**Product**
A floor-mounted six-axis industrial robot arm for 10 kg, with 1.5 m reach. The control cabinet is a separate project.

**Who needs it**
Small and mid-sized factories that load machines, pack and palletise. We sell through dealers, who install and service the arm with ordinary hand tools.

**Performance**
- Payload 10 kg, with its centre of mass up to 150 mm ahead of the tool face and 100 mm off the last axis
- Reach 1.5 m from the base axis to the wrist centre
- At least 150°/s on axes 1 to 3 and 225°/s on axes 4 to 6
- Base turn at least ±150°
- Repeatability ±0.1 mm
- 300 N at the tool face in an emergency stop

**Fits**
- Tool face ISO 9409-1-40-4-M6
- M16 floor anchors; foot at most 450 mm square
- Mass at most 170 kg; liftable by a small crane
- 220 V supply, 5 kW
- Air at 6 bar, brought to the arm for the customer's valves

**Safety and service**
- ISO 10218-1: mechanical stops on axes 1 to 3 that hold at full load and speed
- The arm holds its load when power fails
- It knows its position after a power cut, also one during service
- Parts due for regular renewal are changed with the arm on its anchors

**Environment**
Indoors, with dust and light splashes.

**Volume and cost**
- 600 a year
- Factory cost of the arm at most $7,000, so that dealers can sell it near $13,000

**Our shop and suppliers**
We assemble, machine, cut sheet, paint and test in house. Regular suppliers cover plastics, forgings, castings, extrusions, gears, rubber, springs, electronics, heat treatment, plating, drives and bearings.

---

**What the load asks of each axis**

The worst pose is the arm stretched out level. With links of 660 and 655 mm, an elbow offset of 170 and the shoulder 170 ahead of the base axis, the wrist centre reaches 170 + 660 + √(655² + 170²) = 1,507 mm. The tool face lies 80 further out, 1,417 mm from J2. There the payload alone asks 98 N × 1.417 m = 139 N m. With the arm's own weight I estimate 440 N m at J2 and 138 N m at J3. The load's offset from the tool face adds up to 17 N m to both.

At J5 the load's centre lies √(230² + 100²) = 251 mm away. That makes 25 N m, or 26 with the wrist. J6 sees 98 N × 0.1 m = 10 N m.

**Where the elbow's motor goes**

A parallelogram would let the J3 motor stay at the shoulder. The motor weighs 3.7 kg, so this saves 3.7 × 9.81 × 0.66 = 24 N m at J2, a twentieth of the load. It costs rods, four more bearings and some of the joint's range. I put the motor on the J3 axis, and run a single arm along one side of shoulder and elbow. J2 and J3 are then each a motor, a coaxial reducer and six screws into the arm.

**Reducers that do not lose the tenth of a millimetre**

One arcminute of lost motion at J2 moves the tool by 0.4 mm, so ordinary planetary heads are out. J1 to J3 get cycloidal reducers with built-in main bearings; J4 to J6 get strain-wave units with crossed rollers.

| Axis | Motor | Reduction | Rated / peak N m | Needed at rest | Speed |
|---|---|---|---|---|---|
| J1 | 1.5 kW | 95 | 365 / 1,090 | none | 190°/s |
| J2 | 2 kW | 101 | 515 / 1,545 | 457 | 173°/s |
| J3 | 1 kW | 81 | 167 / 412 | 155 | 223°/s |
| J4 | 400 W | 71 | 51 / 127 | 26 | 254°/s |
| J5 | 200 W | 67 | 33 / 73 | 26 | 270°/s |
| J6 | 150 W | 84 | 24 / 51 | 10 | 342°/s |

J2 follows from 6.37 N m × 101 × 0.8. J3's motor could give 207 N m, but its reducer is rated at 167. J1 only accelerates: with an estimated 67 kg m² stretched out, its peak gives 16 rad/s² and full speed in 0.2 s.

**A wrist too short for its motor**

A J6 motor in the tilting body would push the tool face out by its 110 mm. J5 would then need 36 N m and has 33. So the motor lies in the forearm's fork. It drives a belt, a cross shaft through the J5 trunnion, and stock mitre gears. The price is one more mesh, whose backlash a shim sets. J5's motor lies beside it with its own belt. The J4 motor sits below its axis and drives by belt too, which leaves the axis free for the wrist's cables, 21 mm clear at the grommets.

**Iron that stands, aluminium that moves**

The pedestal is grey iron, since its mass loads no motor. Turret, upper arm, elbow, forearm and wrist are A356. In iron the same walls weigh 2.7 times as much, and J2 has only 58 N m in hand.

At 600 a year and $7,000, sand casting wins. Patterns are cheap, and cores give closed boxes. Dies for castings up to 844 mm long would not pay back. Sand asks for main walls of 7 to 8 mm in aluminium and 12 in iron, for draft, and for milled seats wherever a bearing or reducer sits.

The upper arm's waist is about 140 by 92 mm with 8 mm walls. With its crowned faces and chamfers its section modulus is about 114 cm³, so J2's peak of 1,545 N m gives 14 MPa. The forearm tube is 108 across with a 92 bore. Taken at the floor of its flutes, an estimated 300 N m in an emergency stop gives 8 MPa. A356-T6 bears some 60 MPa in long fatigue, so strength does not set these two sections. Hubs and motor windows are still to be worked out.

**Stops that are spent, not the castings**

At J1 a lug on the turret meets a rubber-faced block at about ±167°, just past the working range of ±165°. The block's soft steel shank, 19.88 mm across, bends by some 30° at 26 kN or less, with the motor's push not counted, and is then renewed. A rigid block would pass the blow to the aluminium lug.

At J2 and J3 a steel dog on the reducer's case runs in a track inside the arm's hub. It meets a polyurethane buffer 3° beyond each end of the range. The J2 buffer has 40.8 cm³ for an estimated 219 J of motion, or 5.4 J/cm³, with the motor's rotor and torque and the arm's weight not counted. Pushing at its peak while the buffer gives by a third, the motor adds 1,545 N m × 0.37 rad = 572 J, which is too much. At J3 its 412 N m puts 152 J into 25.2 cm³, 6.0 J/cm³ before any motion is counted, which is too much as well. The J2 and J3 buffers, dogs and dowels must be sized anew with all this counted, and may need wider hubs. Outside stops would be simpler to renew, but they leave pinch points.

**Cables through a base that turns**

The harness rises along the J1 axis through a tube, which its grommets leave 41 mm clear. J1 twists it by 165° over 420 mm, about 390° a metre. Robot cables are commonly rated for 180 to 360, so its life is not shown: the supplier must confirm these wires, or the free length must grow. From the turret it loops through conduit to the upper arm, runs inside it, and loops again to the elbow. The wrist's leads part at a plug bracket there, so the J4 belt comes off without rewiring. Power and encoders enter by separate connectors. A 6 mm air hose runs from the rear panel to the elbow, near M6 threads for valves.

Two lithium cells back up the encoders through diodes, so one can be changed while the other works. They sit on a hatch in the pedestal. Its cables have service loops and a tie bracket.

**Covers, plates and small turned pieces**

The covers are moulded ABS with 3 mm walls. Their screw wells open in the direction of draw or outward, which keeps the moulds simple. One mould serves both wrist covers. All these covers, the rear panel and the battery hatch close on foam 2 mm thick, squeezed to 1.3, to 1.1 on the hood's slope, and to 1.5 under the hatch, where wide foam bears on thin sheet. Dry seams would let splashes in to the 220 V plugs and the encoder board. Feet under the covers' screws and pads under the hatch set the squeeze, and the panel's foam lies in a groove. Brackets and motor plates are laser-cut, and slots in the plates tension the belts. Pulleys, the J4 ring and the J6 housing are turned. Motors, reducers, belts, bearings, seals, mitre gears and connectors are bought.

**Building it from the floor up**

The J1 reducer goes into the turret, which is lowered onto the pedestal and screwed from below. Then come the J1 and J2 drives and the upper arm. Elbow and forearm are built on the bench and hung on. The harness is laid next, and the rear panel is wired in the open before it is closed. The J5 and J6 motors are plugged outside their windows and then fitted. Grease, covers and zero setting come last.

**Check against the brief**

- **Payload and offset:** met at rest on all axes but J3, on rated torque and estimated weights. J3 is at 93 per cent, too close for an estimate: its load must be worked out from weighed parts, and a larger reducer fitted if it tops 167 N m. J2 is at 89, so fast work at full reach needs pauses.
- **Reach:** met, 1,507 mm.
- **Speed:** met by ratio, with 173°/s the slowest main axis and 254°/s the slowest wrist axis. J6 needs 4,790 rpm from a motor rated at 3,000 and limited to 5,000; its torque there is to be tested.
- **Base turn:** met, ±165°.
- **Repeatability:** to be tested.
- **Emergency stop:** to be tested. If the arm and an offset load both see three times their weight, J3 needs 465 N m against a peak of 412, and J5 78 against 73. Those peaks are for everyday starts and stops. In a rare emergency stop, reducers of these sizes bear 833 and 127 N m, and the motors give 3 × 207 = 621 and 3 × 34 = 102, if the cabinet cuts their drivers only once the arm stands.
- **Tool face:** met, with four M6 on a 40 mm circle, a 50 mm rim and a 25 mm recess.
- **Foot and anchors:** met, 400 mm square with 18 mm holes for M16. The rear connectors overhang, to 332 mm behind the axis.
- **Mass:** met, 152 kg.
- **Lifting:** four M10 eye threads stand round the centre of mass; the sling pose is to be tested.
- **Supply:** 220 V met. The motors' ratings add up to 5.25 kW, so 5 kW is to be tested on real cycles, and the cabinet must cap the drivers if they draw more.
- **Air:** met; the fittings are rated at 10 bar.
- **Stops:** missed at J2 and J3 by the sums above. The J1 shank's bend must be worked out with the motor's 1,090 N m added, and the block resized if it folds; all three then to be tested with their motors pushing. Renewing the J1 block, or a J2 or J3 buffer, means parting the joint.
- **Holding without power:** every motor has a brake; to be tested.
- **Position after a power cut:** met in use and while a cell is changed, by absolute encoders and two cells, each good for 2.4 Ah / 0.4 mA = 6,000 hours alone. Missed during a belt change: that joint loses its zero, and the J4 belt also asks for the J5 and J6 encoders to be unplugged from their backup. These joints are then set again by their zero notches. A third cell, in the forearm, must feed the J5 and J6 encoders while they are unplugged; its place, diodes and leads have to be worked out. Question to the buyer: do the notches suffice for the joint whose belt is changed, or is a second encoder there worth its cost?
- **Service on the anchors:** met for belts, which lie under screwed covers, and for cells, on the hatch; 2.5 and 3 mm hexagon keys do for both. A joint must be propped while its belt is off, as its brake holds through the belt. The forearm's cell must lie within reach under a wrist cover.
- **Dust and splashes:** to be tested. Foam gaskets lie under all moulded covers, the rear panel and the battery hatch, as 220 V plugs and the encoder board lie beneath.
- **Volume:** the processes suit 600 a year.
- **Cost:** not costed; bought parts, castings and our hours must be summed against the $7,000. Sand castings, the shared cover mould and stock mitre gears serve it.

Motor and reducer ratings are assumed for their class, and must be confirmed with the chosen suppliers.

**Not yet in the model that follows**

- Holding up its release: stops at J2 and J3, the encoder backup in the forearm.

design.py (build123d, millimetres) builds the pieces and their assembly, and ends with product, the parts list, where each made piece names the folder of its shop programs. Its other words: bodies: what moves as one, the first standing still; joins: how the copies of a body hold; joints: a tree, each at 0 in the pose drawn; couples: gears, screws, belts and cables; order: each copy with the way it comes from, and how far; show: about six seconds of the product at work; stands: false if it is held, hung or bolted down; mounted: what a wall, door or bench holds; yearly: how many are made in a year; spec: the ratings, loads, sizes and flows of such a product; drives: what moves each axis; tools: tool points with their payload; harnesses: wires and cables with their ends, holds and runs, cut to length. Part 1 of 5:

FILE: design.py
"""Six-axis industrial robot arm, 10 kg payload, 1.5 m reach."""
import math
from functools import cache
from typing import NamedTuple

from build123d import *


# ---- Axes ----
J2_FORWARD, J2_HEIGHT = 170, 485
UPPER_ARM, ELBOW_OFFSET, FOREARM, FLANGE_REACH = 660, 170, 655, 80
J2_POSE, J3_POSE, J5_POSE = 16, -8.5, 47  # from upper arm upright, forearm level; positive lifts the tool
RANGES = {"J1": (-165, 165), "J2": (-95, 70), "J3": (-85, 75), "J4": (-180, 180), "J5": (-115, 115), "J6": (-360, 360)}

# ---- Shop standards ----
DRAFT = 1.2  # degrees
SLOPE = math.tan(math.radians(DRAFT))
ROUND = 0.552  # fullness of an oval that is a circle; 1 is a square with full corners
LEAD_IN, EDGE_BREAK = 0.5, 0.4  # on milled seats, on turned corners
COVER_WALL = 3
ZERO_PAD, ZERO_BLOCK = (24, 34, 6), (10, 22, 4)  # along the joint, round it, high
NOTCH = 4  # a joint is at zero when a blade this thick drops into the notches on both sides of its seam

# ---- Pedestal, outside ----
FOOT_HALF, FOOT_CORNER, FOOT_PAD, FOOT_WAIST, FOOT_T, FOOT_RELIEF = 200, 50, 40, 172, 22, 5
ANCHORS, DOWELS = (346, 252), 292
CONE_R, CONE_TOP, PEDESTAL_R, PEDESTAL_TOP = 162, 150, 143, 205
BOX_REAR, BOX_HALF, BOX_BOTTOM, BOX_TOP = -290, 87, 20, 193
STOP_X, STOP_HEAD, STOP_TOP, STOP_COLLAR = -165, (30, 20, 2.5), 246, (56, 62, 14, 7)  # the head's section and corner; the collar's size, corner and height
STOP_BUFFER, STOP_BUFFER_T = (30, 36, 2), 10  # size and corner; rubber sheet of 90 Shore A
LUG_REACH, LUG_HALF, LUG_PAD = 164, 14, (46, 3, 14)  # the pads at the lug's root: wide, proud, and high on the pedestal
BOX_BLEND = 8

# ---- Turret, outside ----
SKIRT_R, SKIRT_BOTTOM, BRIM_R, BRIM_BOTTOM, BRIM_TOP = 146, 206, 161, 253, 271
J2_FACE, J2_DRUM_R, J2_DRUM_END, J2_CAP_DEPTH = -94, 104, 119, 58
LOBE_R, LOBE_OFFSET, LOBE_BLEND, LOBE_ANGLE = 45, 108, 50, 25  # room for the J2 plugs, turned back from straight down
TUB_REAR, TUB_FRONT, TUB_HALF = -186, 56, 88
TUB_RIM = [(-145, 340), (25, 460)]  # x and z of the two ends of the rim's slope
# z, rear, front, near side, far side, fullness
NECK_ROWS = [(258, -30, 156, -78, 108, 0.8), (292, -28, 156, -78, 108, 0.82), (327, -22, 165, -79, 108, 0.84), (356, -14, 182, -81, 109, 0.86),
             (384, -2, 207, -84, 110, 0.88), (420, 14, 238, -85, 110, 0.88), (456, 32, 255, -85, 110, 0.88)]
NECK_BLEND = 8  # into the J2 drum
TUB_CHIN = [(262, -146, 78), (282, -154, 82), (298, -171, 85), (312, TUB_REAR, TUB_HALF)]  # z, rear, half width
HOOD_KNEE, HOOD_TOP, HOOD_SWEEP = 440, 552, (125, 30, 36)  # the crown draws in from the rear, the front and the sides
HOOD_SCREWS, HOOD_GROOVES = [(TUB_REAR + 24, 74), (TUB_FRONT - 18, 68)], (115, 50)  # the rear and the front pair, and the ways in which their grooves open
OUTLET_Z, OUTLET_FACE, OUTLET_R = 335, -119, 49
GEAR_RING_R, GEAR_RING_TOP, BRIM_FALL = 113, 297, 0.06  # the wall round the J1 gears; brim and ring fall outward, so that they draw

# ---- Upper arm, outside: z runs from J2 to J3 ----
J3_FACE, J3_DRUM_R, J3_DRUM_END, J3_CAP_DEPTH, HUB_GAP = -81, 79, 113, 9, 1
ARM_WAIST = [(150, 84), (290, 72), (430, 70), (540, 74)]  # z, half width
ARM_FLARE = (8, 4)  # degrees at which the flanks leave the J2 and the J3 hub
ARM_BACK = (-280, 295, 930, 450)  # outer face: y and z of its crest, radius along, radius across
ARM_BELLY = [(40, -78), (330, -179), (620, -108)]  # z and y of the inner face's middle
ARM_BELLY_CROWN, ARM_CHAMFER, POCKET_BLEND = 280, 11, 6
ARM_POCKETS = [((0, 86), (76, 40)), ((UPPER_ARM, 63), (576, 38))]  # each the hull of two circles: z, radius
ARM_FLUTE = (160, 502, 6, 30)  # from, to, depth, radius across
ARM_PADS_Z, ARM_PAD_X, ARM_PAD_R, ARM_PAD_RISE = (158, 491), 29, 17, 5

# ---- Elbow, outside: x runs along the forearm ----
NOSE_X, NOSE_R, RING_END = 130, 66, 148
# x on the J4 axis, tilt, half width, height above, depth below, fullness above, fullness below
HEAD_ROWS = [(NOSE_X, 0, NOSE_R, NOSE_R, NOSE_R, ROUND, ROUND), (92, 5, 70, 75, 74, 0.56, 0.58), (46, 11, 75, 84, 92, 0.57, 0.66),
             (-4, 18, 81, 94, 123, 0.58, 0.8), (-59, 25, 86, 104, 138, 0.62, 0.85)]
THROAT_BLENDS = (20, 10)  # into the head, into the drum
# z, rear, front, half width
THROAT_ROWS = [(-72, -14, 22, 14), (-50, -48, 70, 30), (-8, -66, 94, 44), (38, -70, 94, 58), (64, -70, 97, 64), (88, -64, 111, 62), (112, -50, 126, 50), (135, -40, 126, 40)]
SHIELD_ROWS = [(30, 130.5, 81), (56, 130, 80), (88, 106, 46)]  # y, tip, half height of the raised flank
INLET_FACE = -94
ELBOW_COVER_DEPTH, ELBOW_COVER_DROOP, SHIELD_FADE = 88, 26, 0.12
TOP_LUG_X, TOP_LUG_Z, TOP_LUG_SIZE = 28, 273, (18, 66)
SIDE_BOSS = (48, -66, 229)

# ---- Forearm and wrist, outside ----
FOREARM_FLANGE_R, FOREARM_FLANGE_END, FOREARM_FLANGE_ROUND, TUBE_R = 65, 166, 5, 54
SCREW_SEAT, SCALLOP = 161, (28, 6)  # the flange's screws lie sunk in scallops, across and long, which a disc cutter reaches from the side
FLUTES, FLUTE_FROM, FLUTE_TO, FLUTE_DEPTHS, FLUTE_R = 12, 174, 370, (0.6, 2.6), 55
GROOVE_TO, GROOVE_DEPTH, GROOVE_R = 310, 2.5, 18  # a groove for the key runs out from each screw of the flange
CHEEK_R, CHEEK_TAIL, CHEEK_KNEE, CHEEK_FULL = 56, 413, 535, 0.76
FORK_HALF, FORK_TAPER, SLOT_HALF, SLOT_FLOOR, SLOT_CORNER = 70, 2.5, 40, 568, 11  # the cheeks close in toward the tube by FORK_TAPER degrees
FORK_ROWS = [(382, 55, 55, ROUND), (420, 55.5, 55, 0.58), (460, 57.5, 55, 0.72), (500, 60, 55, 0.9), (550, 62, 55, 1)]  # x, half width, half height, fullness
OVAL_DEPTH, OVAL_BEVEL, OVAL_ROUND = 19, 14, 7
WRIST_R, WRIST_HALF, WRIST_FACE, J6_HOUSING_R = 38, 39, 37, 35

# ---- Threads and screws ----
PITCH = {3: 0.5, 4: 0.7, 5: 0.8, 6: 1, 8: 1.25, 10: 1.5, 14: 2}
CLEAR = {3: 3.4, 4: 4.5, 5: 5.5, 6: 6.6, 8: 9, 10: 11, 14: 15.5}
CAP_HEAD = {3: (5.5, 2.5), 4: (7, 3), 5: (8.5, 4), 6: (10, 5), 8: (13, 6), 10: (16, 8), 14: (21, 12)}  # across, key
PLAY, WIDE_PLAY = 0.04, 0.12  # of a spigot or shaft that slides into its seat; of the largest ones
SLIDE, STEEL_PRESS, TUBE_PRESS = 0.02, 0.01, 0.05  # play of a floating outer ring; interference of a bearing's tight ring, and of the J1 guard tube
SEAL_GRIP, GASKET = (0.6, 0.25), (2, 1.3)  # interference of a lip seal on its shaft and in its seat; a gasket free and squeezed
OVAL_FOOT, GASKET_HOLE, OVAL_BOSS = 5.5, 5.6, 9.6  # round each screw of an oval cover: its foot, the gasket's hole and the cheek's boss
COVER_FOOT, COVER_SEAL = (7, GASKET[1]), (7.1, 11, 5)  # of the other covers: the feet, across and high; the gasket's hole and eye round each screw, and its width along the rim
SEAL_WASHER = (6.7, 11, 1)  # under the screw of an input gear, whose keyway would lead grease past the lip seal
CORD, CORD_GROOVE = 1.5, (2.1, 1.2)  # O-rings: cord; the groove's width and depth


# ---- Drives ----
class Servo(NamedTuple):
    """An AC servo motor with brake and absolute encoder; flange on z = 0, shaft toward -z, sockets on +y."""
    frame: float
    corner: float
    flange: float
    pilot: float
    pcd: float
    screw: int
    shaft: float
    reach: float
    length: float
    sockets_at: float
    sockets_out: tuple
    leads: bool = False  # flying leads with plugs, in place of the sockets


J1_SERVO = Servo(130, 24, 12, 110, 145, 8, 22, 55, 184, 128, (0, 0, 1))  # 1.5 kW, 4.8 N m
J2_SERVO = Servo(130, 24, 12, 110, 145, 8, 22, 55, 202, 148, (0, 0, -1))  # 2 kW, 6.4 N m
J3_SERVO = Servo(80, 12, 8, 70, 90, 5, 19, 35, 153, 90, (0, 0, 1))  # 1 kW, 3.2 N m
J4_SERVO = Servo(60, 6, 6, 50, 70, 4, 14, 30, 118, 72, (-1, 0, 0), True)  # 400 W, 1.27 N m
J5_SERVO = Servo(60, 6, 6, 50, 70, 4, 11, 30, 106, 66, (-1, 0, 0))  # 200 W, 0.64 N m
J6_SERVO = Servo(40, 4, 4, 30, 46, 3, 8, 25, 110, 56, (1, 0, 0))  # 150 W, 0.48 N m
SOCKET_BLOCKS = [(18, 10, 34), (48, 17, 26)]  # on the small and on the large motors
SOCKETS = {"Mega-Fit 2x3": (18.8, 13.4, 11.5), **{f"Micro-Fit 2x{pins}": (3 * pins + 1.3, 7.3, 6.5) for pins in (3, 4, 6, 7)}}
ENCODER_PLUG = "Micro-Fit 2x4"
SERVO_PILOT = 3
KEYS = {8: (3, 1.2), 10: (3, 1.2), 11: (4, 1.5), 14: (5, 2), 19: (6, 2.5), 22: (6, 2.5), 35: (3, 1.2)}  # shaft: width of its square key (DIN 6885; 3 on 8, as servo shafts have) and how far it stands out
KEY_LENGTH, KEY_ROOM, END_WASHER = 8, 0.3, (3.2, 14, 1.5)  # of the keys in the driven shafts; over a key; the washer that clamps a hub against its shoulder


class Cycloid(NamedTuple):
    """A two-stage cycloidal (RV) reducer; its case flange lies on z = 0 and its carrier ends at z = height."""
    across: float
    flange: float
    pilot: float
    nose: float
    height: float
    carrier: float
    bore: float
    pcd: float
    count: int
    screw: int
    hub_screw: int


J1_RV = Cycloid(222, 20, 182, 182, 50, 160, 62, 202, 8, 10, 10)  # hollow, size 50C
J2_RV = Cycloid(189, 24, 160, 160, 49, 135, 42, 174, 16, 8, 14)  # size 80N
J3_RV = Cycloid(145, 20, 105, 120, 47, 100, 32, 133, 16, 6, 10)  # size 20E
RV_PILOT, RV_SPIGOT, J1_HUB_PCD = 16, 6, 124  # depth of the case and of the carrier in their seats
INPUT_WEB = 6  # under the screw that holds an input gear on its motor
RATIO = {"J1": 32.54, "J2": 101, "J3": 81, "J4": 50, "J5": 50, "J6": 80}
HUB_SCREWS = {J2_RV: (42, 40, 28.5), J3_RV: (29, 27, 21)}  # two rows of three: x of the middle one, x and y of the others
KIDNEY, KIDNEY_BOW = {J2_RV: 31, J3_RV: 23}, 2  # widths of the plates under those rows, which bow more than the rows do
KIDNEY_RISE, KIDNEY_RIM = 5, 2.5  # of the cast pads that they lie on
KIDNEY_T, HUB_WASHER = 3, {14: (15, 24, 2.5), 10: (10.5, 18, 1.6)}
HUB_FLOOR = {J2_RV: -167, J3_RV: -155}
HUB_PLUG = {J1_RV: (0, 64), J2_RV: (6, -42), J3_RV: (3, -33)}  # the grease way through each carrier
# End stops of J2 and J3: a dog, dowelled to the reducer's case, runs in a track in the arm's hub, between two long buffers
DOGS = {J2_RV: (270, 25), J3_RV: (90, 28)}  # angle on the case, thickness under the screws
TRACKS, TRACK_CORNER, TRACK_PLAY = {J2_RV: (72, 96), J3_RV: (54, 74)}, 8.5, 1  # inner and outer radius; the play lies on each side of dog and buffers
DOG_ARC, BUFFER_ARC, OVERRUN = 40, 64, 3  # degrees; OVERRUN lies between the end of a range and its buffer
BUFFER_T, DOG_CORNER, SIGHT_HOLE = 20, 1.5, 7  # the hole lets a borescope into the track for the yearly inspection
PORT_RING, J4_CASE_RING, J5_RING, BORE_RING = 9, 80, 44, 6  # bores of O-rings; the last is added to a carrier's bore
GEAR_MODULE, PINION_TEETH, WHEEL_TEETH = 2, 27, 79  # J1 first stage
BACKLASH = 0.1  # takes up what hardening distorts, as the teeth are not ground
WHEEL_Z, WHEEL_WIDTH, WHEEL_BORE, WHEEL_WEB, WHEEL_DISH, WHEEL_PCD = 260, 20, 61, 13, 124, 82
J1_MOTOR_Z, J2_MOTOR_Y, J3_MOTOR_Y, TUB_FLOOR = 324, -36, -44, 312
MITRE_MODULE, MITRE_TEETH, MITRE_FACE, MITRE_FRONT, MITRE_BACK, MITRE_HUB, MITRE_BORE = 1.5, 20, 6, 11.7, 28, 22, 8


class Pulley(NamedTuple):
    """An HTD 3M pulley; the belt's middle is on z = 0 and the hub points to -z. The two of a belt are flanged on opposite sides."""
    teeth: int
    bore: float
    hub: float
    hub_end: float
    flange_side: int
    nose: tuple = ()  # across and long: bears on a bearing's inner ring; the keyway cuts right through it
    screw: int = 4  # set screw on the key; 0 where a screw in the shaft's end holds the pulley

    @property
    def pitch_r(self):
        return self.teeth * BELT_PITCH / math.tau

    @property
    def tip_r(self):
        return round(self.pitch_r - 0.38, 2)


BELT_PITCH, BELT_WIDTH, BELT_BACK = 3, 8, 1.2
BELT_TEETH = {"J4": 89, "J5": 117, "J6": 145}
PULLEY_FACE, PULLEY_RIM, PULLEY_GROOVE, SET_SCREW_Z = 9, 1.5, (2, 1.25), -10
PULLEYS = {  # on the motor, driven
    "J4": (Pulley(34, 14, 26, -15, 1), Pulley(48, 35, 46, -23, -1, (37.6, 2))),
    "J5": (Pulley(24, 11, 23, -15, -1), Pulley(32, 10, 0, 0, 1, screw=0)),
    "J6": (Pulley(20, 8, 19, -14, -1), Pulley(21, 8, 14.4, -14, 1, screw=0)),
}
BELT_OUT = {"J4": 25, "J5": 28, "J6": 21}  # from the motor's flange to the middle of the belt
PLATE_T, PLATE_TRAVEL = 4, 3  # slotted motor plates
PLATES = {"J4": ((62, 96, 14), (36, 83)), "J5": ((62, 90, 6), (46, 80)), "J6": ((48, 70, 4), (35, 59))}  # size and corner, screw centres
FLOAT = 0.3  # room behind the outer ring of a bearing that its shaft locates
MESH_SHIM, END_PLAY, HUB_NIP = (17, 24, 0.2), 0.1, 0.2  # on the J6 cross shaft: the shim that is chosen to set the mitre gears' backlash; its play; by how much a journal is shorter than its ring
BEARINGS = {"6812": (60, 78, 10), "6807": (35, 47, 7), "6901": (12, 24, 6)}
SEALS = {"J1": (50, 62, 7), "J2": (40, 55, 8), "J3": (30, 42, 7), "J6": (50, 55, 4), "Cross shaft": (15, 22, 7)}
J4_SEAT_X, J4_WAVE = 102, (110, 23, 85, 36)  # size 25 hollow: case across and long, output across and its face
J5_SEAT_Y, J5_WAVE, J5_WAVE_ENDS = 57, (90, 8, 72, 56, -28), (-16, 13)  # size 20, long cup: flange across and thick, pilot, output across and its face; ends of the case
J6_WAVE, J6_WAVE_ENDS, J6_BOSS = (24, 55, 36, 46, 30), (-8, 26), 3  # size 20, flat cup: length of the case, front and rear pilot, output across and its face; ends of the pilots
WAVE_CUP, WAVE_JOURNAL = 50, 14  # bore of a size 20 flexspline, and the shoulder on its input shaft
J4_INPUT_END, J4_INPUT_FLANGE, DRIVE_TUBE_BORE = -16, 54, 29

# ---- Insides of the castings ----
IRON_WALL, WALL, SMALL_WALL, SPOT = 12, 8, 7, 2  # SPOT: depth of a milled seat in a cast face
DECK_UNDERSIDE, PEDESTAL_RECESS, SKIRT_BORE, GEAR_CHAMBER, PINION_CHAMBER = 160, 236, 272, 172, 64
J1_GUARD, J4_GUARD = (50, 3, 163, 318), (26, 1, -70, 168)  # cable tubes: across, wall, from, to
SEAL_LEAD_IN = (46.4, 5)  # DIN 3760, for a shaft of 50
STOP_PIN, STOP_MOUTH, STOP_SOCKET = 20, 183, 40  # the stop block's shank, the height at which it leaves its socket, and the socket's depth
STOP_WELL, STOP_BOSS = (24, 48, 6.5), (60, 62, 12, 8)  # the room that the shank bends in: size and corner; the boss round the socket: size, corner, floor
EYE_THREAD, EYE_SEAT = (10, 18), (40, 28, 11)  # four eye bolts DIN 580 M10 stand round the centre of mass; their slings run clear with J2 at -15 and J3 at -70
EYE_RIB = (22, 17)  # feeds the far eye's boss from the J2 motor's wall as the casting freezes: wide, and deep under the drum's crest
FLOOR_PLATE = (332, 2)  # closes the pedestal from below
PANEL_Z, PANEL_SIZE, PANEL_BULGE, PANEL_WINDOW = 125, (166, 130, 8), (138, 118, 27), (118, 96)
PANEL_SEAT, PANEL_GUARD = 15, 61  # the connectors' seat lies sunk behind a lip, which starts this far from the middle and guards the air inlet
CONNECTORS = {"power": (17, 86, 103), "encoder": (-43, 65, 83)}  # bulkhead housings of sizes 16B and 10B: place, length of the cut-out, screw centres
CONNECTOR_WIDTHS, CONNECTOR_HEIGHT, PANEL_WALL = (43, 35, 32), 27, 6  # of the flange, the cut-out and the screws
LEVER_WIDTH, LEVER_T = 57, 3  # over the two locking levers of a size B housing, which pivot on its long sides
HATCH, HATCH_SIZE, HATCH_WINDOW = (-220, 82, 110), (122, 128, 2), (96, 110)  # battery hatch
HATCH_TAB = (36, 16)  # the grip at its lower edge
HATCH_PAD = (8, 1.5)  # across and high: the pads that the hatch is screwed down on, which stand in its gasket's holes
PANEL_GROOVE = (144, 110, 6)  # for the panel's gasket: size outside, and width
BOARD_SIZE, BOARD_Y, BOARD_LIFT, CELL, CELLS_Y = (88, 54, 1.6), 22, 8, (14.5, 50.5), -29
CELL_PAD, CELL_TOP = (54, 28, 5), 18  # foam under the cells, which the clamp squeezes to 3.5
BRACKET_T, BRACKET_WIDTH, BRACKET_FOOT, BRACKET_HOLES, BRACKET_LEGS = 3, 28, 28, (16, 20), (134, 190)
RELIEF_SIZE, RELIEF_X, RELIEF_Y = (90, 48), -10, 53  # the strain-relief bracket on the hatch: leg and width, and the place of its heel
TIE_NOTCH, TIE_SLOT = (5, 6, 10), (10, 4, 22)  # across and along the leg, and from its end
CELL_CLAMP = (1, (26, 44), 10, 9)  # sheet, strap, width and drop of the tabs
BULKHEAD_X, BULKHEAD_T, BULKHEAD_TOP, BEARING_TOWER_R = -38, 12, 160, 33  # in the elbow
TUNNEL, TOWER_TOP = (25, 33, 5), 42  # the cast guard round the J4 drive tube: its radius at both ends, and its wall
PLUG_PLATE, PLUG_TONGUE = (2, -54, 31, 26, 60), (-16, 34, 74, 56)  # over the J4 pulley: sheet, left, right, low, high; its tongue's middle, width, height and length
PLUG_PAIRS = {"wrist power": ("Micro-Fit 2x6", -16, 49), "wrist encoder": ("Micro-Fit 2x7", -16, 61), "J4 power": ("Micro-Fit 2x3", -43, 36), "J4 encoder": (ENCODER_PLUG, -43, 51)}
CASE_FLOOR, CASE_RIM, TUBE_BORE, RING_SPIGOT = 47, 6, 92, 96  # in the forearm
HAND_HOLES = [(1, 463, 72, 62, 12), (-1, 523, 62, 84, 22)]  # in the belt cases' floors: side, x, length, height, corner
TIE_BRIDGE = (26, 6, 12)  # length, thickness, slot
WRIST_BORE, WRIST_WEB, TRUNNION_FLANGE = 43, 7, (64, 5)
CONDUIT, CONDUIT_FLANGE, GLAND_LENGTH, CABLE_PORT = 42.5, (90, 6, 56, 14), 20, 34
AIR_FITTING, EARTH_WASHER = 26, (5.3, 10, 0.6)
GLAND_THREAD = (40, 1.5)  # M40 x 1.5
WELL_FLARE = 100  # over this height a screw's well gains draft
CLAMPS_Z, CLAMP_SCREWS, CLAMP_SIZE, CLAMP_SEAT = (124, 526), 62, (76, 52, 16), 13
TOOL_FLANGE, J6_HOUSING_END = 50, 73

SHOULDER = Pos(J2_FORWARD, 0, J2_HEIGHT)
ARM = SHOULDER * Rot(0, -J2_POSE, 0)
ELBOW = ARM * Pos(0, 0, UPPER_ARM) * Rot(0, -J3_POSE, 0)
FORE = ELBOW * Pos(0, 0, ELBOW_OFFSET)
WRIST = FORE * Pos(FOREARM, 0, 0) * Rot(0, -J5_POSE, 0)


def facing_z(z, way=1, x=0, y=0):
    return Plane((x, y, z), x_dir=(1, 0, 0), z_dir=(0, 0, way))


def facing_y(y, way=1, x=0, z=0):
    return Plane((x, y, z), x_dir=(1, 0, 0), z_dir=(0, way, 0))


def facing_x(x, way=1, y=0, z=0):
    return Plane((x, y, z), x_dir=(0, way, 0), z_dir=(way, 0, 0))


def head_plane(x, tilt):
    """A section of the elbow's head; it looks back and up."""
    return facing_x(x, -1, z=ELBOW_OFFSET).rotated((0, tilt, 0))


def polar(radius, angle):
    return radius * math.cos(math.radians(angle)), radius * math.sin(math.radians(angle))


def arm_back_y(x, z, depth=0):
    """y of the arm's crowned outer face, or of a layer that deep under it."""
    crest_y, crest_z, along, across = ARM_BACK
    return crest_y + along - math.sqrt((along - across + math.sqrt((across - depth) ** 2 - x * x)) ** 2 - (z - crest_z) ** 2)


def arm_pad_plane(z, x=0):
    return facing_y(round(arm_back_y(ARM_PAD_X, z)) - ARM_PAD_RISE, -1, x, z)


def shoulder_plane(y, way=1):
    return facing_y(y, way, J2_FORWARD, J2_HEIGHT)


def cheek_plane(side):
    """The seat of an oval cover."""
    seat = facing_y(side * FORK_HALF, side, x=FOREARM).rotated((0, 0, side * FORK_TAPER))
    return shifted(seat, -FOREARM)


def shifted(plane, x=0, y=0, z=0):
    return Plane(plane.from_local_coords((x, y, z)), x_dir=plane.x_dir, z_dir=plane.z_dir)


def turned(plane, angle):
    return Plane(plane.location * Rot(0, 0, angle))


def flipped(plane, z=0):
    """The plane at that height, looking the other way."""
    return Plane(plane.offset(z).origin, x_dir=plane.x_dir, z_dir=-plane.z_dir)


def circle_of(pcd, count, start=0):
    return [polar(pcd / 2, start + k * 360 / count) for k in range(count)]


def corners_of(width, height):
    return [(width / 2, height / 2), (-width / 2, height / 2), (-width / 2, -height / 2), (width / 2, -height / 2)]


def belt_centres(joint):
    small, large = (p.pitch_r for p in PULLEYS[joint])
    spans = BELT_TEETH[joint] * BELT_PITCH - math.pi * (small + large)
    return round((spans + math.sqrt(spans**2 - 8 * (large - small) ** 2)) / 4, 1)


class Holes(NamedTuple):
    """Like holes in one face. kind: through, blind, flat (a counterbore), reamed, tapped or tapped through."""
    plane: Plane
    spots: list
    d: float
    depth: float
    kind: str = "through"
    fine: float = 0

    @property
    def pitch(self):
        return self.fine or PITCH[self.d]

    @property
    def drill(self):
        """Diameter and full depth of the drilled hole."""
        if self.kind == "reamed":
            return self.d - 0.2, self.depth + 1
        if "tapped" in self.kind:
            return round(self.d - self.pitch + 0.01, 1), self.depth + 2.5 * self.pitch * (self.kind == "tapped")
        return self.d, self.depth

    def places(self, rise=0):
        return [self.plane.location * Pos(x, y, rise) for x, y in self.spots]

    def clearance(self, top, depth=None):
        """The holes for these screws in the piece that they hold, in its own frame."""
        return Holes(facing_z(top), self.spots, CLEAR[self.d], depth or top)

    def counterbore(self, d, depth):
        return Holes(self.plane, self.spots, d, depth, "flat")


class Seat(NamedTuple):
    """A stepped bore in one face: (diameter, depth from the face); the diameters in fits have a lead-in and a finish cut."""
    plane: Plane
    steps: list
    fits: tuple = ()


class Recess(NamedTuple):
    """A milled pocket whose floor is the plane."""
    plane: Plane
    width: float
    height: float
    corner: float
    depth: float = SPOT + 1


class Slot(NamedTuple):
    """A milled slot along x, as wide as its cutter, whose floor is the plane."""
    plane: Plane
    start: float
    end: float
    width: float
    depth: float


class Track(NamedTuple):
    """A milled sector of a ring, whose floor is the plane; it reaches half degrees to each side of x."""
    plane: Plane
    inner: float
    outer: float
    half: float
    depth: float


# ---- Mounting faces: each looks out of the piece that carries it, and is the frame of the piece that sits on it ----
CENTRE = [(0, 0)]
J1_DECK = facing_z(PEDESTAL_TOP - 20)
J1_CASE = flipped(J1_DECK, J1_RV.height)
J1_MOTOR = turned(facing_z(J1_MOTOR_Z, x=-GEAR_MODULE * (PINION_TEETH + WHEEL_TEETH) / 2), -90)
J1_BEARING = facing_z(WHEEL_Z + WHEEL_WIDTH + 5)
PANEL = facing_x(BOX_REAR, -1, z=PANEL_Z)
HATCH_SEAT = facing_y(HATCH[1], 1, HATCH[0], HATCH[2])
HATCH_INSIDE = flipped(HATCH_SEAT)
HATCH_BRACKET = turned(shifted(HATCH_INSIDE, RELIEF_X, RELIEF_Y), 180)
BASE_BRACKET = facing_z(DECK_UNDERSIDE, -1, -100, -12)
TURRET_BRACKETS = [facing_z(TUB_FLOOR, 1, 0, 28), turned(facing_z(TUB_FLOOR, 1, -26, -42), -90)]  # the harness rises along the first, and comes down along the second
STOP = facing_z(STOP_MOUTH - STOP_SOCKET, x=STOP_X)
STOP_FLANKS = [facing_y(side * STOP_HEAD[1] / 2, side, z=STOP_TOP - STOP.origin.Z - STOP_BUFFER[1] / 2) for side in (-1, 1)]
STOP_SCREW = facing_x(STOP_X - STOP_BOSS[0] / 2 + SPOT, -1, z=STOP.origin.Z + 12)
CONNECTOR_SEATS = {use: facing_z(PANEL_SEAT, x=x) for use, (x, _, _) in CONNECTORS.items()}
OUTLET = facing_y(OUTLET_FACE, -1, z=OUTLET_Z)
J2_CASE, J2_CAP = shoulder_plane(J2_FACE, -1), shoulder_plane(J2_DRUM_END)
J2_MOTOR = turned(shoulder_plane(J2_MOTOR_Y), LOBE_ANGLE)
ARM_HUBS = {J2_RV: facing_y(J2_FACE, -1), J3_RV: facing_y(J3_FACE, -1, z=UPPER_ARM)}  # the carriers' frames on the upper arm
CLAMP_SEATS = [facing_y(round(arm_back_y(CLAMP_SCREWS / 2, z)) + CLAMP_SEAT, z=z) for z in CLAMPS_Z]
J3_CASE, J3_CAP, J3_MOTOR = facing_y(J3_FACE, -1), facing_y(J3_DRUM_END), turned(facing_y(J3_MOTOR_Y), 180)
INLET = turned(facing_y(INLET_FACE, -1, z=ELBOW_OFFSET), 45)
ELBOW_SEAM = head_plane(*HEAD_ROWS[-1][:2])
J4_CASE = facing_x(J4_SEAT_X, z=ELBOW_OFFSET)
J4_BEARING = facing_x(BULKHEAD_X, -1, z=ELBOW_OFFSET)
J4_MOTOR = turned(facing_x(BULKHEAD_X, z=ELBOW_OFFSET - belt_centres("J4")), -90)
J4_RING = facing_x(J4_SEAT_X + J4_WAVE[3])
J5_CASE, J5_SUPPORT = facing_y(J5_SEAT_Y, 1, FOREARM), facing_y(-CASE_FLOOR, -1, FOREARM)
J5_MOTOR = turned(facing_y(CASE_FLOOR, -1, FOREARM - belt_centres("J5")), 180)
J6_MOTOR = turned(facing_y(-CASE_FLOOR, 1, FOREARM - belt_centres("J6")), 180)
BELT_MOTORS = {"J4": (J4_SERVO, J4_MOTOR), "J5": (J5_SERVO, J5_MOTOR), "J6": (J6_SERVO, J6_MOTOR)}
ELBOW_TIE, WRIST_TIE = turned(facing_z(ELBOW_OFFSET + 66, 1, 20, -5), 90), facing_z(29, 1, 409, 10)
TRUNNION, J6_CASE = facing_y(-WRIST_HALF, -1), facing_x(WRIST_FACE)
ZERO_TURRET = facing_x(J2_FORWARD + J2_DRUM_R + ZERO_PAD[2], 1, J2_FACE + 9, J2_HEIGHT)
ZERO_ELBOW = facing_x(J3_DRUM_R + ZERO_PAD[2], 1, J3_FACE + 9)
ZERO_ARM = [turned(facing_x(r + ZERO_PAD[2], 1, face - HUB_GAP - 9, z), 180) for r, face, z in ((J2_DRUM_R, J2_FACE, 0), (J3_DRUM_R, J3_FACE, UPPER_ARM))]


# ---- Screw patterns, as tapped in the piece that takes the thread ----
def case_taps(rv, plane=Plane.XY):
    return Holes(plane, circle_of(rv.pcd, rv.count, 180 / rv.count), rv.screw, 2 * rv.screw + 3, "tapped")


def hub_taps(rv):
    """In the carrier's face."""
    if rv in HUB_SCREWS:
        middle, x, y = HUB_SCREWS[rv]
        spots = [(side * a, b) for side in (1, -1) for a, b in ((x, -y), (middle, 0), (x, y))]
    else:
        spots = circle_of(J1_HUB_PCD, 9, 30)
    return Holes(facing_z(rv.height), spots, rv.hub_screw, 24, "tapped")


def bearing_seat(size):
    _, outside, width = BEARINGS[size]
    return outside + SLIDE, width


def servo_taps(servo, plane=Plane.XY):
    return Holes(plane, circle_of(servo.pcd, 4, 45), servo.screw, 2 * servo.screw, "tapped")


def plate_taps(joint, depth):
    return Holes(flipped(BELT_MOTORS[joint][1]), corners_of(*PLATES[joint][1]), 4, depth, "tapped through")


def plate_recess(joint):
    width, height, corner = PLATES[joint][0]
    return Recess(flipped(BELT_MOTORS[joint][1]), width + PLATE_TRAVEL + 1, height + 2, corner + 1, PLATE_T + SPOT + 3)


def bracket_taps(plane=Plane.XY):
    pitch, out = BRACKET_HOLES
    return Holes(plane, [(-pitch / 2, out), (pitch / 2, out)], 4, 8, "tapped")


def bracket_recess(plane):
    return Recess(shifted(plane, 0, BRACKET_FOOT / 2), BRACKET_WIDTH + 8, BRACKET_FOOT + 8, 11)


def port_taps(plane=Plane.XY):
    return Holes(plane, circle_of(CONDUIT_FLANGE[0] - 10, 4, 45), 4, 8, "tapped")


def zero_taps(plane=Plane.XY):
    return Holes(plane, [(0, -7), (0, 7)], 3, 5, "tapped")


def zero_notch(face, angle, start, end, depth=NOTCH):
    """Runs outward in a face beside a joint's seam."""
    return Slot(turned(face.offset(-depth), angle), start + NOTCH / 2, end + NOTCH / 2, NOTCH, depth)


def end_tap(face):
    return Holes(face, CENTRE, 3, 7.5, "tapped")


def grease_port(plane, length, spot=(0, 0), above=5):
    """Spot face, M8 x 1 thread and passage; the plane is the plug's seat."""
    return [Holes(plane.offset(above), [spot], 13, above, "flat"), Holes(plane, [spot], 7, length, "blind"), Holes(plane, [spot], 8, 10, "tapped", 1)]


PANEL_TAPS = Holes(PANEL, corners_of(PANEL_SIZE[0] - 13, PANEL_SIZE[1] - 20), 5, 11, "tapped")
CONNECTOR_TAPS = {use: Holes(seat, corners_of(CONNECTOR_WIDTHS[2], CONNECTORS[use][2]), 4, 8, "tapped") for use, seat in CONNECTOR_SEATS.items()}
PANEL_AIR = Holes(facing_z(PANEL_SEAT), [(51, 0)], 12, PANEL_WALL, "tapped through", 1)
ELBOW_AIR = Holes(facing_y(SHIELD_ROWS[-1][0] - SPOT, z=ELBOW_OFFSET), [(30, -18)], 12, 26, "tapped through", 1)
HATCH_TAPS = Holes(HATCH_SEAT, corners_of(HATCH_SIZE[0] - 14, HATCH_SIZE[1] - 30), 4, 7, "tapped through")
RELIEF_TAPS = bracket_taps(facing_z(0, -1))._replace(spots=[(x, -y) for x, y in bracket_taps().spots], depth=BRACKET_T, kind="tapped through")
FLOOR_TAPS = Holes(facing_z(FOOT_RELIEF + SPOT, -1), circle_of(FLOOR_PLATE[0] - 14, 6, 30), 4, 8, "tapped")
STOP_TAP = Holes(facing_x(-STOP_PIN / 2, -1, z=STOP_SCREW.origin.Z - STOP.origin.Z), CENTRE, 8, STOP_PIN, "tapped through")
BUFFER_TAPS = [Holes(flank, [(-4, -9), (-4, 9)], 5, STOP_HEAD[1], "tapped through") for flank in STOP_FLANKS]
DRUM_EYES = Holes(facing_z(J2_HEIGHT + J2_DRUM_R, x=J2_FORWARD), [(0, -47), (0, 47)], *EYE_THREAD, "tapped")
BOX_EYES = Holes(facing_z(BOX_TOP, x=BOX_REAR + 26), [(0, -64), (0, 64)], *EYE_THREAD, "tapped")
EARTH_TAP = Holes(facing_z(DECK_UNDERSIDE, -1), [(-90, 55), (-90, -55)], 5, 10, "tapped")  # for the protective earth and for the screens
BOARD_POSTS = [(x, y + BOARD_Y) for x, y in corners_of(BOARD_SIZE[0] - 9, BOARD_SIZE[1] - 9)]
CELL_POSTS = [(0, CELLS_Y + side * (CELL[0] + 2.2)) for side in (-1, 1)]
WHEEL_TAPS = Holes(facing_z(WHEEL_Z), circle_of(WHEEL_PCD, 6), 5, 8, "tapped through")
HOOD_TAPS = [Holes(facing_z(z), [(x, -y), (x, y)], 4, 10, "tapped") for (x, y), (_, z) in zip(HOOD_SCREWS, TUB_RIM)]
J2_CAP_TAPS = Holes(J2_CAP, [*(polar(J2_DRUM_R - 9, LOBE_ANGLE + a) for a in (0, 180, 270)), polar(LOBE_OFFSET + LOBE_R - 9, 90 + LOBE_ANGLE)], 4, 10, "tapped")
J3_CAP_TAPS = Holes(J3_CAP, circle_of(2 * J3_DRUM_R - 15, 4, 45), 4, 10, "tapped")
ELBOW_COVER_TAPS = Holes(ELBOW_SEAM, [(0, 97), (79, -45), (0, -130), (-79, -45)], 4, 10, "tapped")
OVAL_SPOTS = [(FOREARM + CHEEK_R - 5, 0), *((x, side * y) for side in (1, -1) for x, y in ((620, 51), (521, 51), (449, 41.5))[::side])]
OVAL_TAPS = [Holes(cheek_plane(side), OVAL_SPOTS, 3, 7, "tapped") for side in (-1, 1)]
J4_CASE_TAPS = Holes(J4_CASE, circle_of(102, 12, 15), 4, 9, "tapped")
PLUG_PLATE_TAPS = Holes(J4_BEARING, [(-24, 34), (24, 34)], 4, BULKHEAD_T, "tapped through")
J4_OUTPUT_TAPS = Holes(facing_z(J4_WAVE[3]), circle_of(72, 8), 5, 9, "tapped")
J4_INPUT_TAPS = Holes(facing_z(J4_INPUT_END, -1), circle_of(46, 4, 45), 3, 6, "tapped through")
RING_TAPS = Holes(facing_z(RING_END - J4_SEAT_X - J4_WAVE[3]), circle_of(119, 6), 5, RING_END - NOSE_X - HUB_GAP, "tapped through")
J5_CASE_TAPS = Holes(J5_CASE, circle_of(81, 8, 22.5), 4, 10, "tapped")
J5_SUPPORT_TAPS = Holes(J5_SUPPORT, circle_of(81, 4, 45), 4, CASE_FLOOR - SLOT_HALF, "tapped through")
J5_OUTPUT_TAPS = Holes(facing_z(J5_WAVE[4], -1), circle_of(32, 6, 30), 5, 11, "tapped")
TRUNNION_TAPS = Holes(TRUNNION, [polar(27, a) for a in (62, 140, 220, 298)], 3, 8, "tapped")
J6_CASE_TAPS = Holes(J6_CASE, circle_of(62, 6, 30), 3, 8.5, "tapped")
J6_OUTPUT_TAPS = Holes(facing_z(J6_WAVE[4]), [polar(18.5, a + b) for a in (-90, 0, 90) for b in (-15, 15)], 4, 8, "tapped")
TOOL_TAPS = Holes(facing_z(FLANGE_REACH - WRIST_FACE - J6_WAVE[4]), circle_of(40, 4, 45), 6, 8, "tapped")  # ISO 9409-1-40-4-M6
NIPPLE_SEAT = facing_y(3 - PEDESTAL_R, -1, z=172)
J1_FILL = facing_x(LUG_REACH - 3, z=262)
J1_VENT = facing_y(GEAR_RING_R - SPOT, z=J1_BEARING.origin.Z - 3)  # lets air and grease out under the roof of the gear chamber
J2_FILL = facing_x(J2_FORWARD + 81, 1, J2_FACE + 28, J2_HEIGHT + 58)
J3_FILL = facing_x(3 - J3_DRUM_R, -1, J3_FACE + 20)
WRIST_FILL = facing_x(3.5 - WRIST_R, -1)


# ================= Shapes that several pieces use =================
def spun(profile, plane=Plane.XY):
    """A profile of (radius, height), revolved about the plane's normal."""
    with BuildPart() as solid:
        with BuildSketch(Plane(plane.origin, x_dir=plane.x_dir, z_dir=-plane.y_dir)):
            Polygon(*profile, align=None)
        revolve(axis=Axis(plane.origin, plane.z_dir))
    return solid.part


def sleeve(bore, outside, low, high, plane=Plane.XY):
    return spun([(bore / 2, low), (outside / 2, low), (outside / 2, high), (bore / 2, high)], plane)


def block(xs, ys, zs):
    with BuildPart() as solid:
        with Locations((min(xs), min(ys), min(zs))):
            Box(*(abs(b - a) for a, b in (xs, ys, zs)), align=Align.MIN)
    return solid.part


def oval(plane, left, right, low, high, full, middle=None):
    """A smooth section inside a rectangle; full may differ (above, below)."""
    cx, cy = middle or ((left + right) / 2, 0)
    above, below = full if isinstance(full, tuple) else (full, full)
    tips = [Vector(right, cy), Vector(cx, high), Vector(left, cy), Vector(cx, low), Vector(right, cy)]
    corners = [Vector(right, high), Vector(left, high), Vector(left, low), Vector(right, low)]
    with BuildLine():
        quarters = [Bezier(a, a + (corner - a) * k, b + (corner - b) * k, b).edge() for a, b, corner, k in zip(tips, tips[1:], corners, (above, above, below, below))]
    return plane.location * Face(Wire(quarters))


def lofted(sections, ruled=False):
    with BuildPart() as solid:
        loft(sections, ruled=ruled)
    return solid.part


def tapered(outline, length, plane, angle=DRAFT):
    """An outline drawn on XY, raised from the plane with draft."""
    with BuildPart() as solid:
        extrude(outline, amount=length, taper=angle)
    return plane.location * solid.part


def blended(first, second, radius):
    """Two solids with a fillet where they meet."""
    with BuildPart() as both:
        add(first)
        add(second)
        fillet(both.edges(Select.NEW), radius)
    return both.part


def sector(plane, inner, outer, half, corners):
    """A part of a ring, half degrees to each side of x; corners are the radii at its two ends."""
    with BuildSketch() as section:
        with BuildLine():
            for radius in (inner, outer):
                CenterArc((0, 0), radius, -half, 2 * half)
            for angle in (-half, half):
                Line(polar(inner, angle), polar(outer, angle))
        make_face()
        for angle, corner in zip((-half, half), corners):
            fillet([section.vertices().sort_by_distance((*polar(radius, angle), 0))[0] for radius in (inner, outer)], corner)
    return plane.location * section.sketch.face()


def egg(plane, a, ra, b, rb):
    """The hull of two circles."""
    a, b = Vector(a), Vector(b)
    along = (b - a).normalized()
    spread = math.degrees(math.acos((ra - rb) / (b - a).length))
    left, right = along.rotate(Axis.Z, spread), along.rotate(Axis.Z, -spread)
    with BuildSketch(plane) as section:
        with BuildLine():
            ThreePointArc(a + left * ra, a - along * ra, a + right * ra)
            Line(a + right * ra, b + right * rb)
            ThreePointArc(b + right * rb, b + along * rb, b + left * rb)
            Line(b + left * rb, a + left * ra)
        make_face()
    return section.sketch.face()


# ================= Skins: the outer body of each link and cover =================
def foot_outline(z, inset=0):
    half, flat = FOOT_HALF - inset, FOOT_HALF - FOOT_CORNER - inset / 2
    quarter = [Vector(half, -flat), Vector(half, FOOT_PAD - flat), Vector(FOOT_WAIST - inset, 0), Vector(half, flat - FOOT_PAD), Vector(half, flat), Vector(flat, half)]
    with BuildSketch(facing_z(z)) as outline:
        with BuildLine():
            for turn in range(0, 360, 90):
                p = [v.rotate(Axis.Z, turn) for v in quarter]
                Line(*p[:2])
                ThreePointArc(*p[1:4])
                Polyline(*p[3:])
        make_face()
    return outline.sketch.face()


@cache
def pedestal_skin(stock=0):
    """stock is what the foundry leaves on the outer machined faces."""
    top = PEDESTAL_TOP + stock
    with BuildSketch() as relief:  # leaves four pads to stand on, each under two anchors
        Circle(FOOT_WAIST - 2)
        with Locations(*corners_of(DOWELS, DOWELS)):
            Circle(9)
        for turn in (0, 90):
            Rectangle(3 * FOOT_HALF, 2 * (FOOT_HALF - FOOT_CORNER - FOOT_PAD), rotation=turn)
    with BuildPart() as skin:
        with BuildSketch(Plane.XZ) as side:
            Polygon((0, FOOT_T), (CONE_R + 7, FOOT_T), (CONE_R + 2, FOOT_T + 2), (CONE_R - 1, FOOT_T + 8), (PEDESTAL_R, CONE_TOP),
                    (PEDESTAL_R - SLOPE * (top - CONE_TOP), top), (0, top), align=None)
            fillet(side.vertices().sort_by(Axis.X)[-2], 12)
        revolve(axis=Axis.Z)
        with BuildSketch(Plane.YZ) as box:  # connector box
            crown = BOX_HALF - SLOPE * (BOX_TOP - FOOT_T)
            Polygon((-BOX_HALF, BOX_BOTTOM), (BOX_HALF, BOX_BOTTOM), (crown, BOX_TOP), (-crown, BOX_TOP), align=None)
            fillet(box.vertices().group_by(Axis.Y)[-1], 6)
        extrude(amount=BOX_REAR - stock)
        loft([foot_outline(-stock, SLOPE * (FOOT_T + stock)), foot_outline(FOOT_T)], ruled=True)
        roots = skin.edges().filter_by(lambda edge: edge.geom_type not in (GeomType.LINE, GeomType.CIRCLE) and abs(abs(edge.center().Y) - BOX_HALF) < 6)
        fillet(roots.filter_by_position(Axis.X, -CONE_R, 0).filter_by_position(Axis.Z, FOOT_T + 0.5, BOX_TOP), BOX_BLEND)
        add(tapered(relief.sketch, 2 * FOOT_RELIEF, facing_z(-FOOT_RELIEF), 7), mode=Mode.SUBTRACT)
        with BuildSketch(facing_z(BOX_TOP - 2, x=STOP_X + 9)):  # collar round the stop block
            RectangleRounded(*STOP_COLLAR[:3])
        extrude(amount=STOP_COLLAR[3] + 2, taper=12)
        with BuildSketch(facing_z(PEDESTAL_TOP - LUG_PAD[2], x=PEDESTAL_R + LUG_PAD[1])):  # pad for the zero notch of J1
            Rectangle(12, LUG_PAD[0], align=(Align.MAX, Align.CENTER))
        extrude(amount=LUG_PAD[2] + stock, taper=DRAFT)
    return skin.part


def zero_pad(plane, stock):
    """The raised seat of a zero block; the plane's x points away from the joint's seam."""
    length, width, rise = ZERO_PAD
    with BuildSketch() as outline:
        with Locations((length / 2 - ZERO_BLOCK[0] / 2 - 2, 0)):
            RectangleRounded(length, width, 4)
    return tapered(outline.sketch, rise + 4 + stock / 2, plane.offset(-rise - 4), 5)


def drum_outline(plane, grow=0):
    """The J2 drum with its lobe, on a plane that faces +y."""
    drum, lobe, blend = J2_DRUM_R + grow, LOBE_R + grow, LOBE_BLEND - grow
    way = Vector(polar(1, 90 + LOBE_ANGLE))
    centre = way * LOBE_OFFSET
    spread = math.degrees(math.acos(((drum + blend) ** 2 + LOBE_OFFSET**2 - (lobe + blend) ** 2) / (2 * (drum + blend) * LOBE_OFFSET)))
    blends = [way.rotate(Axis.Z, side * spread) * (drum + blend) for side in (1, -1)]
    on_drum = [b.normalized() * drum for b in blends]
    on_lobe = [centre + (b - centre).normalized() * lobe for b in blends]
    with BuildSketch(plane) as outline:
        with BuildLine():
            ThreePointArc(on_drum[0], -way * drum, on_drum[1])
            RadiusArc(on_drum[1], on_lobe[1], blend)
            ThreePointArc(on_lobe[1], centre + way * lobe, on_lobe[0])
            RadiusArc(on_lobe[0], on_drum[0], blend)
        make_face()
    return outline.sketch.face()


def tub_outline(z, inset=0):
    return oval(facing_z(z), TUB_REAR + inset, TUB_FRONT - inset, inset - TUB_HALF, TUB_HALF - inset, 1)


def above_rim(margin=3):
    """The room over the stepped seam between the turret and its hood."""
    (_, low), (_, high) = TUB_RIM
    with BuildPart() as room:
        with BuildSketch(Plane.XZ):
            Polygon((TUB_REAR - margin, low), *TUB_RIM, (TUB_FRONT + margin, high), (TUB_FRONT + margin, HOOD_TOP + margin), (TUB_REAR - margin, HOOD_TOP + margin), align=None)
        extrude(amount=TUB_HALF + margin, both=True)
    return room.part


def neck_body(wall=0):
    return lofted([oval(facing_z(z), rear + wall, front - 1.2 * wall, near + wall, far - wall, full) for z, rear, front, near, far, full in NECK_ROWS])

@cache
def turret_skin(stock=0):
    bottom, swell = SKIRT_BOTTOM - stock, SLOPE * J2_DRUM_END
    with BuildSketch() as outlet:
        Circle(OUTLET_R + 1)
        Rectangle(2 * OUTLET_R + 2, OUTLET_Z - BRIM_TOP + 5, align=(Align.CENTER, Align.MAX))
    with BuildPart() as neck:
        add(neck_body())
        for side in (-1, 1):
            split(bisect_by=facing_z(NECK_ROWS[-1][0] - 0.5).rotated((side * DRAFT, 0, 0)), keep=Keep.BOTTOM)
    with BuildPart() as drum:  # drafted both ways from the parting
        add(tapered(drum_outline(Plane.XY, swell), J2_DRUM_END + stock, shoulder_plane(0)))
        add(spun([(0, J2_FACE - stock), (J2_DRUM_R + swell * stock / J2_FACE, J2_FACE - stock), (J2_DRUM_R + swell, 0), (0, 0)], shoulder_plane(0)))
    with BuildPart() as skin:
        loft([oval(facing_z(z), rear, TUB_FRONT, -half, half, 1 - (rear - TUB_REAR) / 200) for z, rear, half in TUB_CHIN])
        extrude(tub_outline(TUB_CHIN[-1][0]), amount=HOOD_KNEE - BRIM_TOP)
        add(above_rim(), mode=Mode.SUBTRACT)
        add(blended(drum.part, neck.part, NECK_BLEND))
        with BuildSketch(Plane.XZ.rotated((0, 0, 180))) as side:  # skirt, brim and the ring round the gears
            crown = GEAR_RING_TOP + BRIM_FALL * GEAR_RING_R / 2
            Polygon((0, bottom), (SKIRT_R, bottom), (SKIRT_R, BRIM_BOTTOM - 1), (BRIM_R, BRIM_BOTTOM), (BRIM_R, BRIM_TOP), (GEAR_RING_R, BRIM_TOP + BRIM_FALL * (BRIM_R - GEAR_RING_R)),
                    (GEAR_RING_R, GEAR_RING_TOP), (GEAR_RING_R / 2, crown), (0, crown), align=None)
            fillet(side.vertices().filter_by_position(Axis.X, GEAR_RING_R - 1, GEAR_RING_R + 1), 4)
        revolve(axis=Axis.Z)
        add(zero_pad(ZERO_TURRET, stock))
        add(tapered(outlet.sketch, -OUTLET_FACE - 51, facing_y(-50, -1, z=OUTLET_Z)))
        add(spun([(0, -1), (OUTLET_R - 2, -1), (OUTLET_R - 2.1 - stock / 10, stock), (0, stock)], OUTLET))
        with BuildSketch(facing_z(bottom)):  # stop lug on its pad
            half, pad = LUG_PAD[0] / 2, SKIRT_R + LUG_PAD[1] - 1
            flank = [(LUG_REACH - 0.5, LUG_HALF), (pad, LUG_HALF), (pad - 1, half), (SKIRT_R - 5, half)]
            Polygon(*[(x, -y) for x, y in flank[::-1]], (LUG_REACH, 0), *flank, align=None)
        extrude(amount=BRIM_TOP - 1 - bottom)
    return skin.part


def arm_outline(inset=0):
    """The upper arm seen along its joints."""
    low, high = J2_DRUM_R - inset, J3_DRUM_R + 1 - inset
    start, end = Vector(polar(low, ARM_FLARE[0])), Vector(polar(high, -ARM_FLARE[1])) + Vector(0, UPPER_ARM)
    with BuildSketch(Plane.XZ) as outline:
        with BuildLine():
            flank = Spline(start, *[(half - inset, z) for z, half in ARM_WAIST], end, tangents=[polar(1, 90 + ARM_FLARE[0]), polar(1, 90 - ARM_FLARE[1])])
            mirror(flank, Plane.YZ)
            ThreePointArc(end, (0, UPPER_ARM + high), (-end.X, end.Y))
            ThreePointArc((-start.X, start.Y), (0, -low), start)
        make_face()
    return outline.sketch.face()


def arm_barrel(depth=0):
    """All that lies behind the crowned outer face."""
    half, sections = J2_DRUM_R + 20, []
    for z in range(-150, UPPER_ARM + 150, 150):
        edge = arm_back_y(half, z, depth)
        with BuildSketch(facing_z(z)) as section:
            with BuildLine():
                ThreePointArc((-half, edge), (0, arm_back_y(0, z, depth)), (half, edge))
                Polyline((half, edge), (half, 0), (-half, 0), (-half, edge))
            make_face()
        sections.append(section.sketch.face())
    return lofted(sections)


def arm_hollow(depth=0):
    """The air on the joints' side of the arm's bowed inner face."""
    bow = Edge.make_three_point_arc(*[(0, y - depth, z) for z, y in ARM_BELLY])
    axis, half, y = Axis(bow.arc_center, (1, 0, 0)), J2_DRUM_R + 20, bow.arc_center.Y - bow.radius
    edge = y - half**2 / (2 * ARM_BELLY_CROWN)
    with BuildSketch(facing_z(bow.arc_center.Z)) as section:
        with BuildLine():
            ThreePointArc((-half, edge), (0, y), (half, edge))
            Polyline((half, edge), (half, 100), (-half, 100), (-half, edge))
        make_face()
    with BuildPart() as air:
        revolve(section.sketch.rotate(axis, -60), axis, 120)
    return air.part


def arm_flute(wall=0):
    low, high, depth, radius = ARM_FLUTE
    middle = (low + high) / 2
    bow = Edge.make_three_point_arc(*[(0, arm_back_y(0, z) + sunk - radius, z) for z, sunk in ((low, 0), (middle, depth), (high, 0))])
    axis = Axis(bow.arc_center, (1, 0, 0))
    with BuildSketch(Plane(bow @ 0.5, x_dir=(1, 0, 0), z_dir=bow % 0.5)) as section:
        Circle(radius + wall)
    with BuildPart() as flute:
        revolve(section.sketch.rotate(axis, -12), axis, 24)
    return flute.part


@cache
def arm_skin(stock=0):
    with BuildPart() as skin:
        extrude(arm_outline(), amount=300, dir=(0, -1, 0))
        add(arm_barrel(), mode=Mode.INTERSECT)
        chamfer(skin.faces().sort_by(Axis.Y)[0].edges(), ARM_CHAMFER)
        add(arm_hollow(), mode=Mode.SUBTRACT)
        for z, radius, face in ((0, J2_DRUM_R, J2_FACE), (UPPER_ARM, J3_DRUM_R + 1, J3_FACE)):  # hubs
            hub = facing_y(face - HUB_GAP + stock, z=z)
            add(sleeve(0, 2 * radius - 1, -75, 0, hub))
            add(sleeve(0, 3 * radius, 0, 100, hub), mode=Mode.SUBTRACT)
        add(arm_flute(), mode=Mode.SUBTRACT)
        for z in ARM_PADS_Z:  # pads for the user's fittings
            for x in (-ARM_PAD_X, ARM_PAD_X):
                add(spun([(0, -14), (ARM_PAD_R + 1, -14), (ARM_PAD_R, -1.5), (ARM_PAD_R - 1.5, 0), (0, 0)], arm_pad_plane(z, x)))
        add([zero_pad(plane, stock) for plane in ZERO_ARM])
    return skin.part


def arm_pocket(pocket, floor):
    (za, ra), (zb, rb) = ARM_POCKETS[pocket]
    with BuildPart() as air:
        add(tapered(egg(Plane.XY, (0, -za), ra + 1.5, (0, -zb), rb + 1.5), 120, facing_y(floor - 120)))
        fillet(air.faces().sort_by(Axis.Y)[-1].edges(), POCKET_BLEND)
    return air.part


def head_body(wall=0):
    return lofted([oval(head_plane(x, tilt), wall - half, half - wall, wall - below, above - wall, (upper, lower)) for x, tilt, half, above, below, upper, lower in HEAD_ROWS])


def seam_outline(plane, inset=0):
    """The elbow's section where its cover sits."""
    _, _, half, above, below, upper, lower = HEAD_ROWS[-1]
    return oval(plane, inset - half, half - inset, inset - below, above - inset, (upper, lower))


def throat_body(wall=0):
    return lofted([oval(facing_z(z), rear + wall, front - wall, wall - half, half - wall, 0.62) for z, rear, front, half in THROAT_ROWS])


@cache
def elbow_skin(stock=0):
    seam, near, far = head_plane(*HEAD_ROWS[-1][:2]), J3_FACE - stock, J3_DRUM_END + stock
    drum = spun([(0, near), (J3_DRUM_R + 1 + SLOPE * near, near), (J3_DRUM_R + 1, 0), (J3_DRUM_R + 1 - SLOPE * far, far), (0, far)], facing_y(0).rotated((0, 120, 0)))
    with BuildPart() as skin:
        add(blended(head_body(), throat_body(), THROAT_BLENDS[0]))
        add(blended(drum, throat_body(0.2), THROAT_BLENDS[1]))
        with BuildPart():  # raised flanks
            for side in (-1, 1):
                loft([oval(facing_y(side * y, -1, z=ELBOW_OFFSET + 2), -200, tip - 1, -half, half, 0.5, middle=(-50, 0)) for y, tip, half in SHIELD_ROWS], ruled=True)
            split(bisect_by=seam, keep=Keep.BOTTOM)
        if stock:
            extrude(seam_outline(seam), amount=stock, dir=seam.z_dir)
            add(sleeve(0, 2 * NOSE_R - 0.2, NOSE_X, NOSE_X + stock, facing_x(0, z=ELBOW_OFFSET)))
        add(spun([(0, -50), (OUTLET_R + 1, -50), (OUTLET_R - 1 - stock / 25, stock), (0, stock)], INLET))  # boss of the cable inlet
        add(zero_pad(ZERO_ELBOW, stock))
        with BuildSketch(facing_z(TOP_LUG_Z - 30, x=TOP_LUG_X)):  # lug for the user's valves
            SlotOverall(TOP_LUG_SIZE[1], TOP_LUG_SIZE[0], rotation=90)
        extrude(amount=30 + stock)
        for side in (-1, 1):
            add(sleeve(0, 16, -25, 0, facing_z(SIDE_BOSS[2], 1, SIDE_BOSS[0], side * SIDE_BOSS[1])))
    return skin.part


def cheek_outline(plane, inset=0):
    """The long oval of the fork's cheeks and covers."""
    r, tail, k = CHEEK_R - inset, CHEEK_TAIL + 1.6 * inset, CHEEK_FULL - inset / 150
    handle = CHEEK_KNEE + (tail - CHEEK_KNEE) * k
    with BuildLine():
        curves = [ThreePointArc((FOREARM, -r), (FOREARM + r, 0), (FOREARM, r)), Line((FOREARM, r), (CHEEK_KNEE, r)), Bezier((CHEEK_KNEE, r), (handle, r), (tail, r * k), (tail, 0)),
                  Bezier((tail, 0), (tail, -r * k), (handle, -r), (CHEEK_KNEE, -r)), Line((CHEEK_KNEE, -r), (FOREARM, -r))]
    return plane.location * Face(Wire([curve.edge() for curve in curves]))


def tube_flute(radius, start, end, first_depth, last_depth):
    """The air in a hollow that runs along the forearm's tube."""
    return spun([(0, start), (radius - 1, start), (radius + first_depth, start + 2), (radius + last_depth, end - 2.5), (radius - 1, end), (0, end)], facing_x(0, y=TUBE_R + radius))
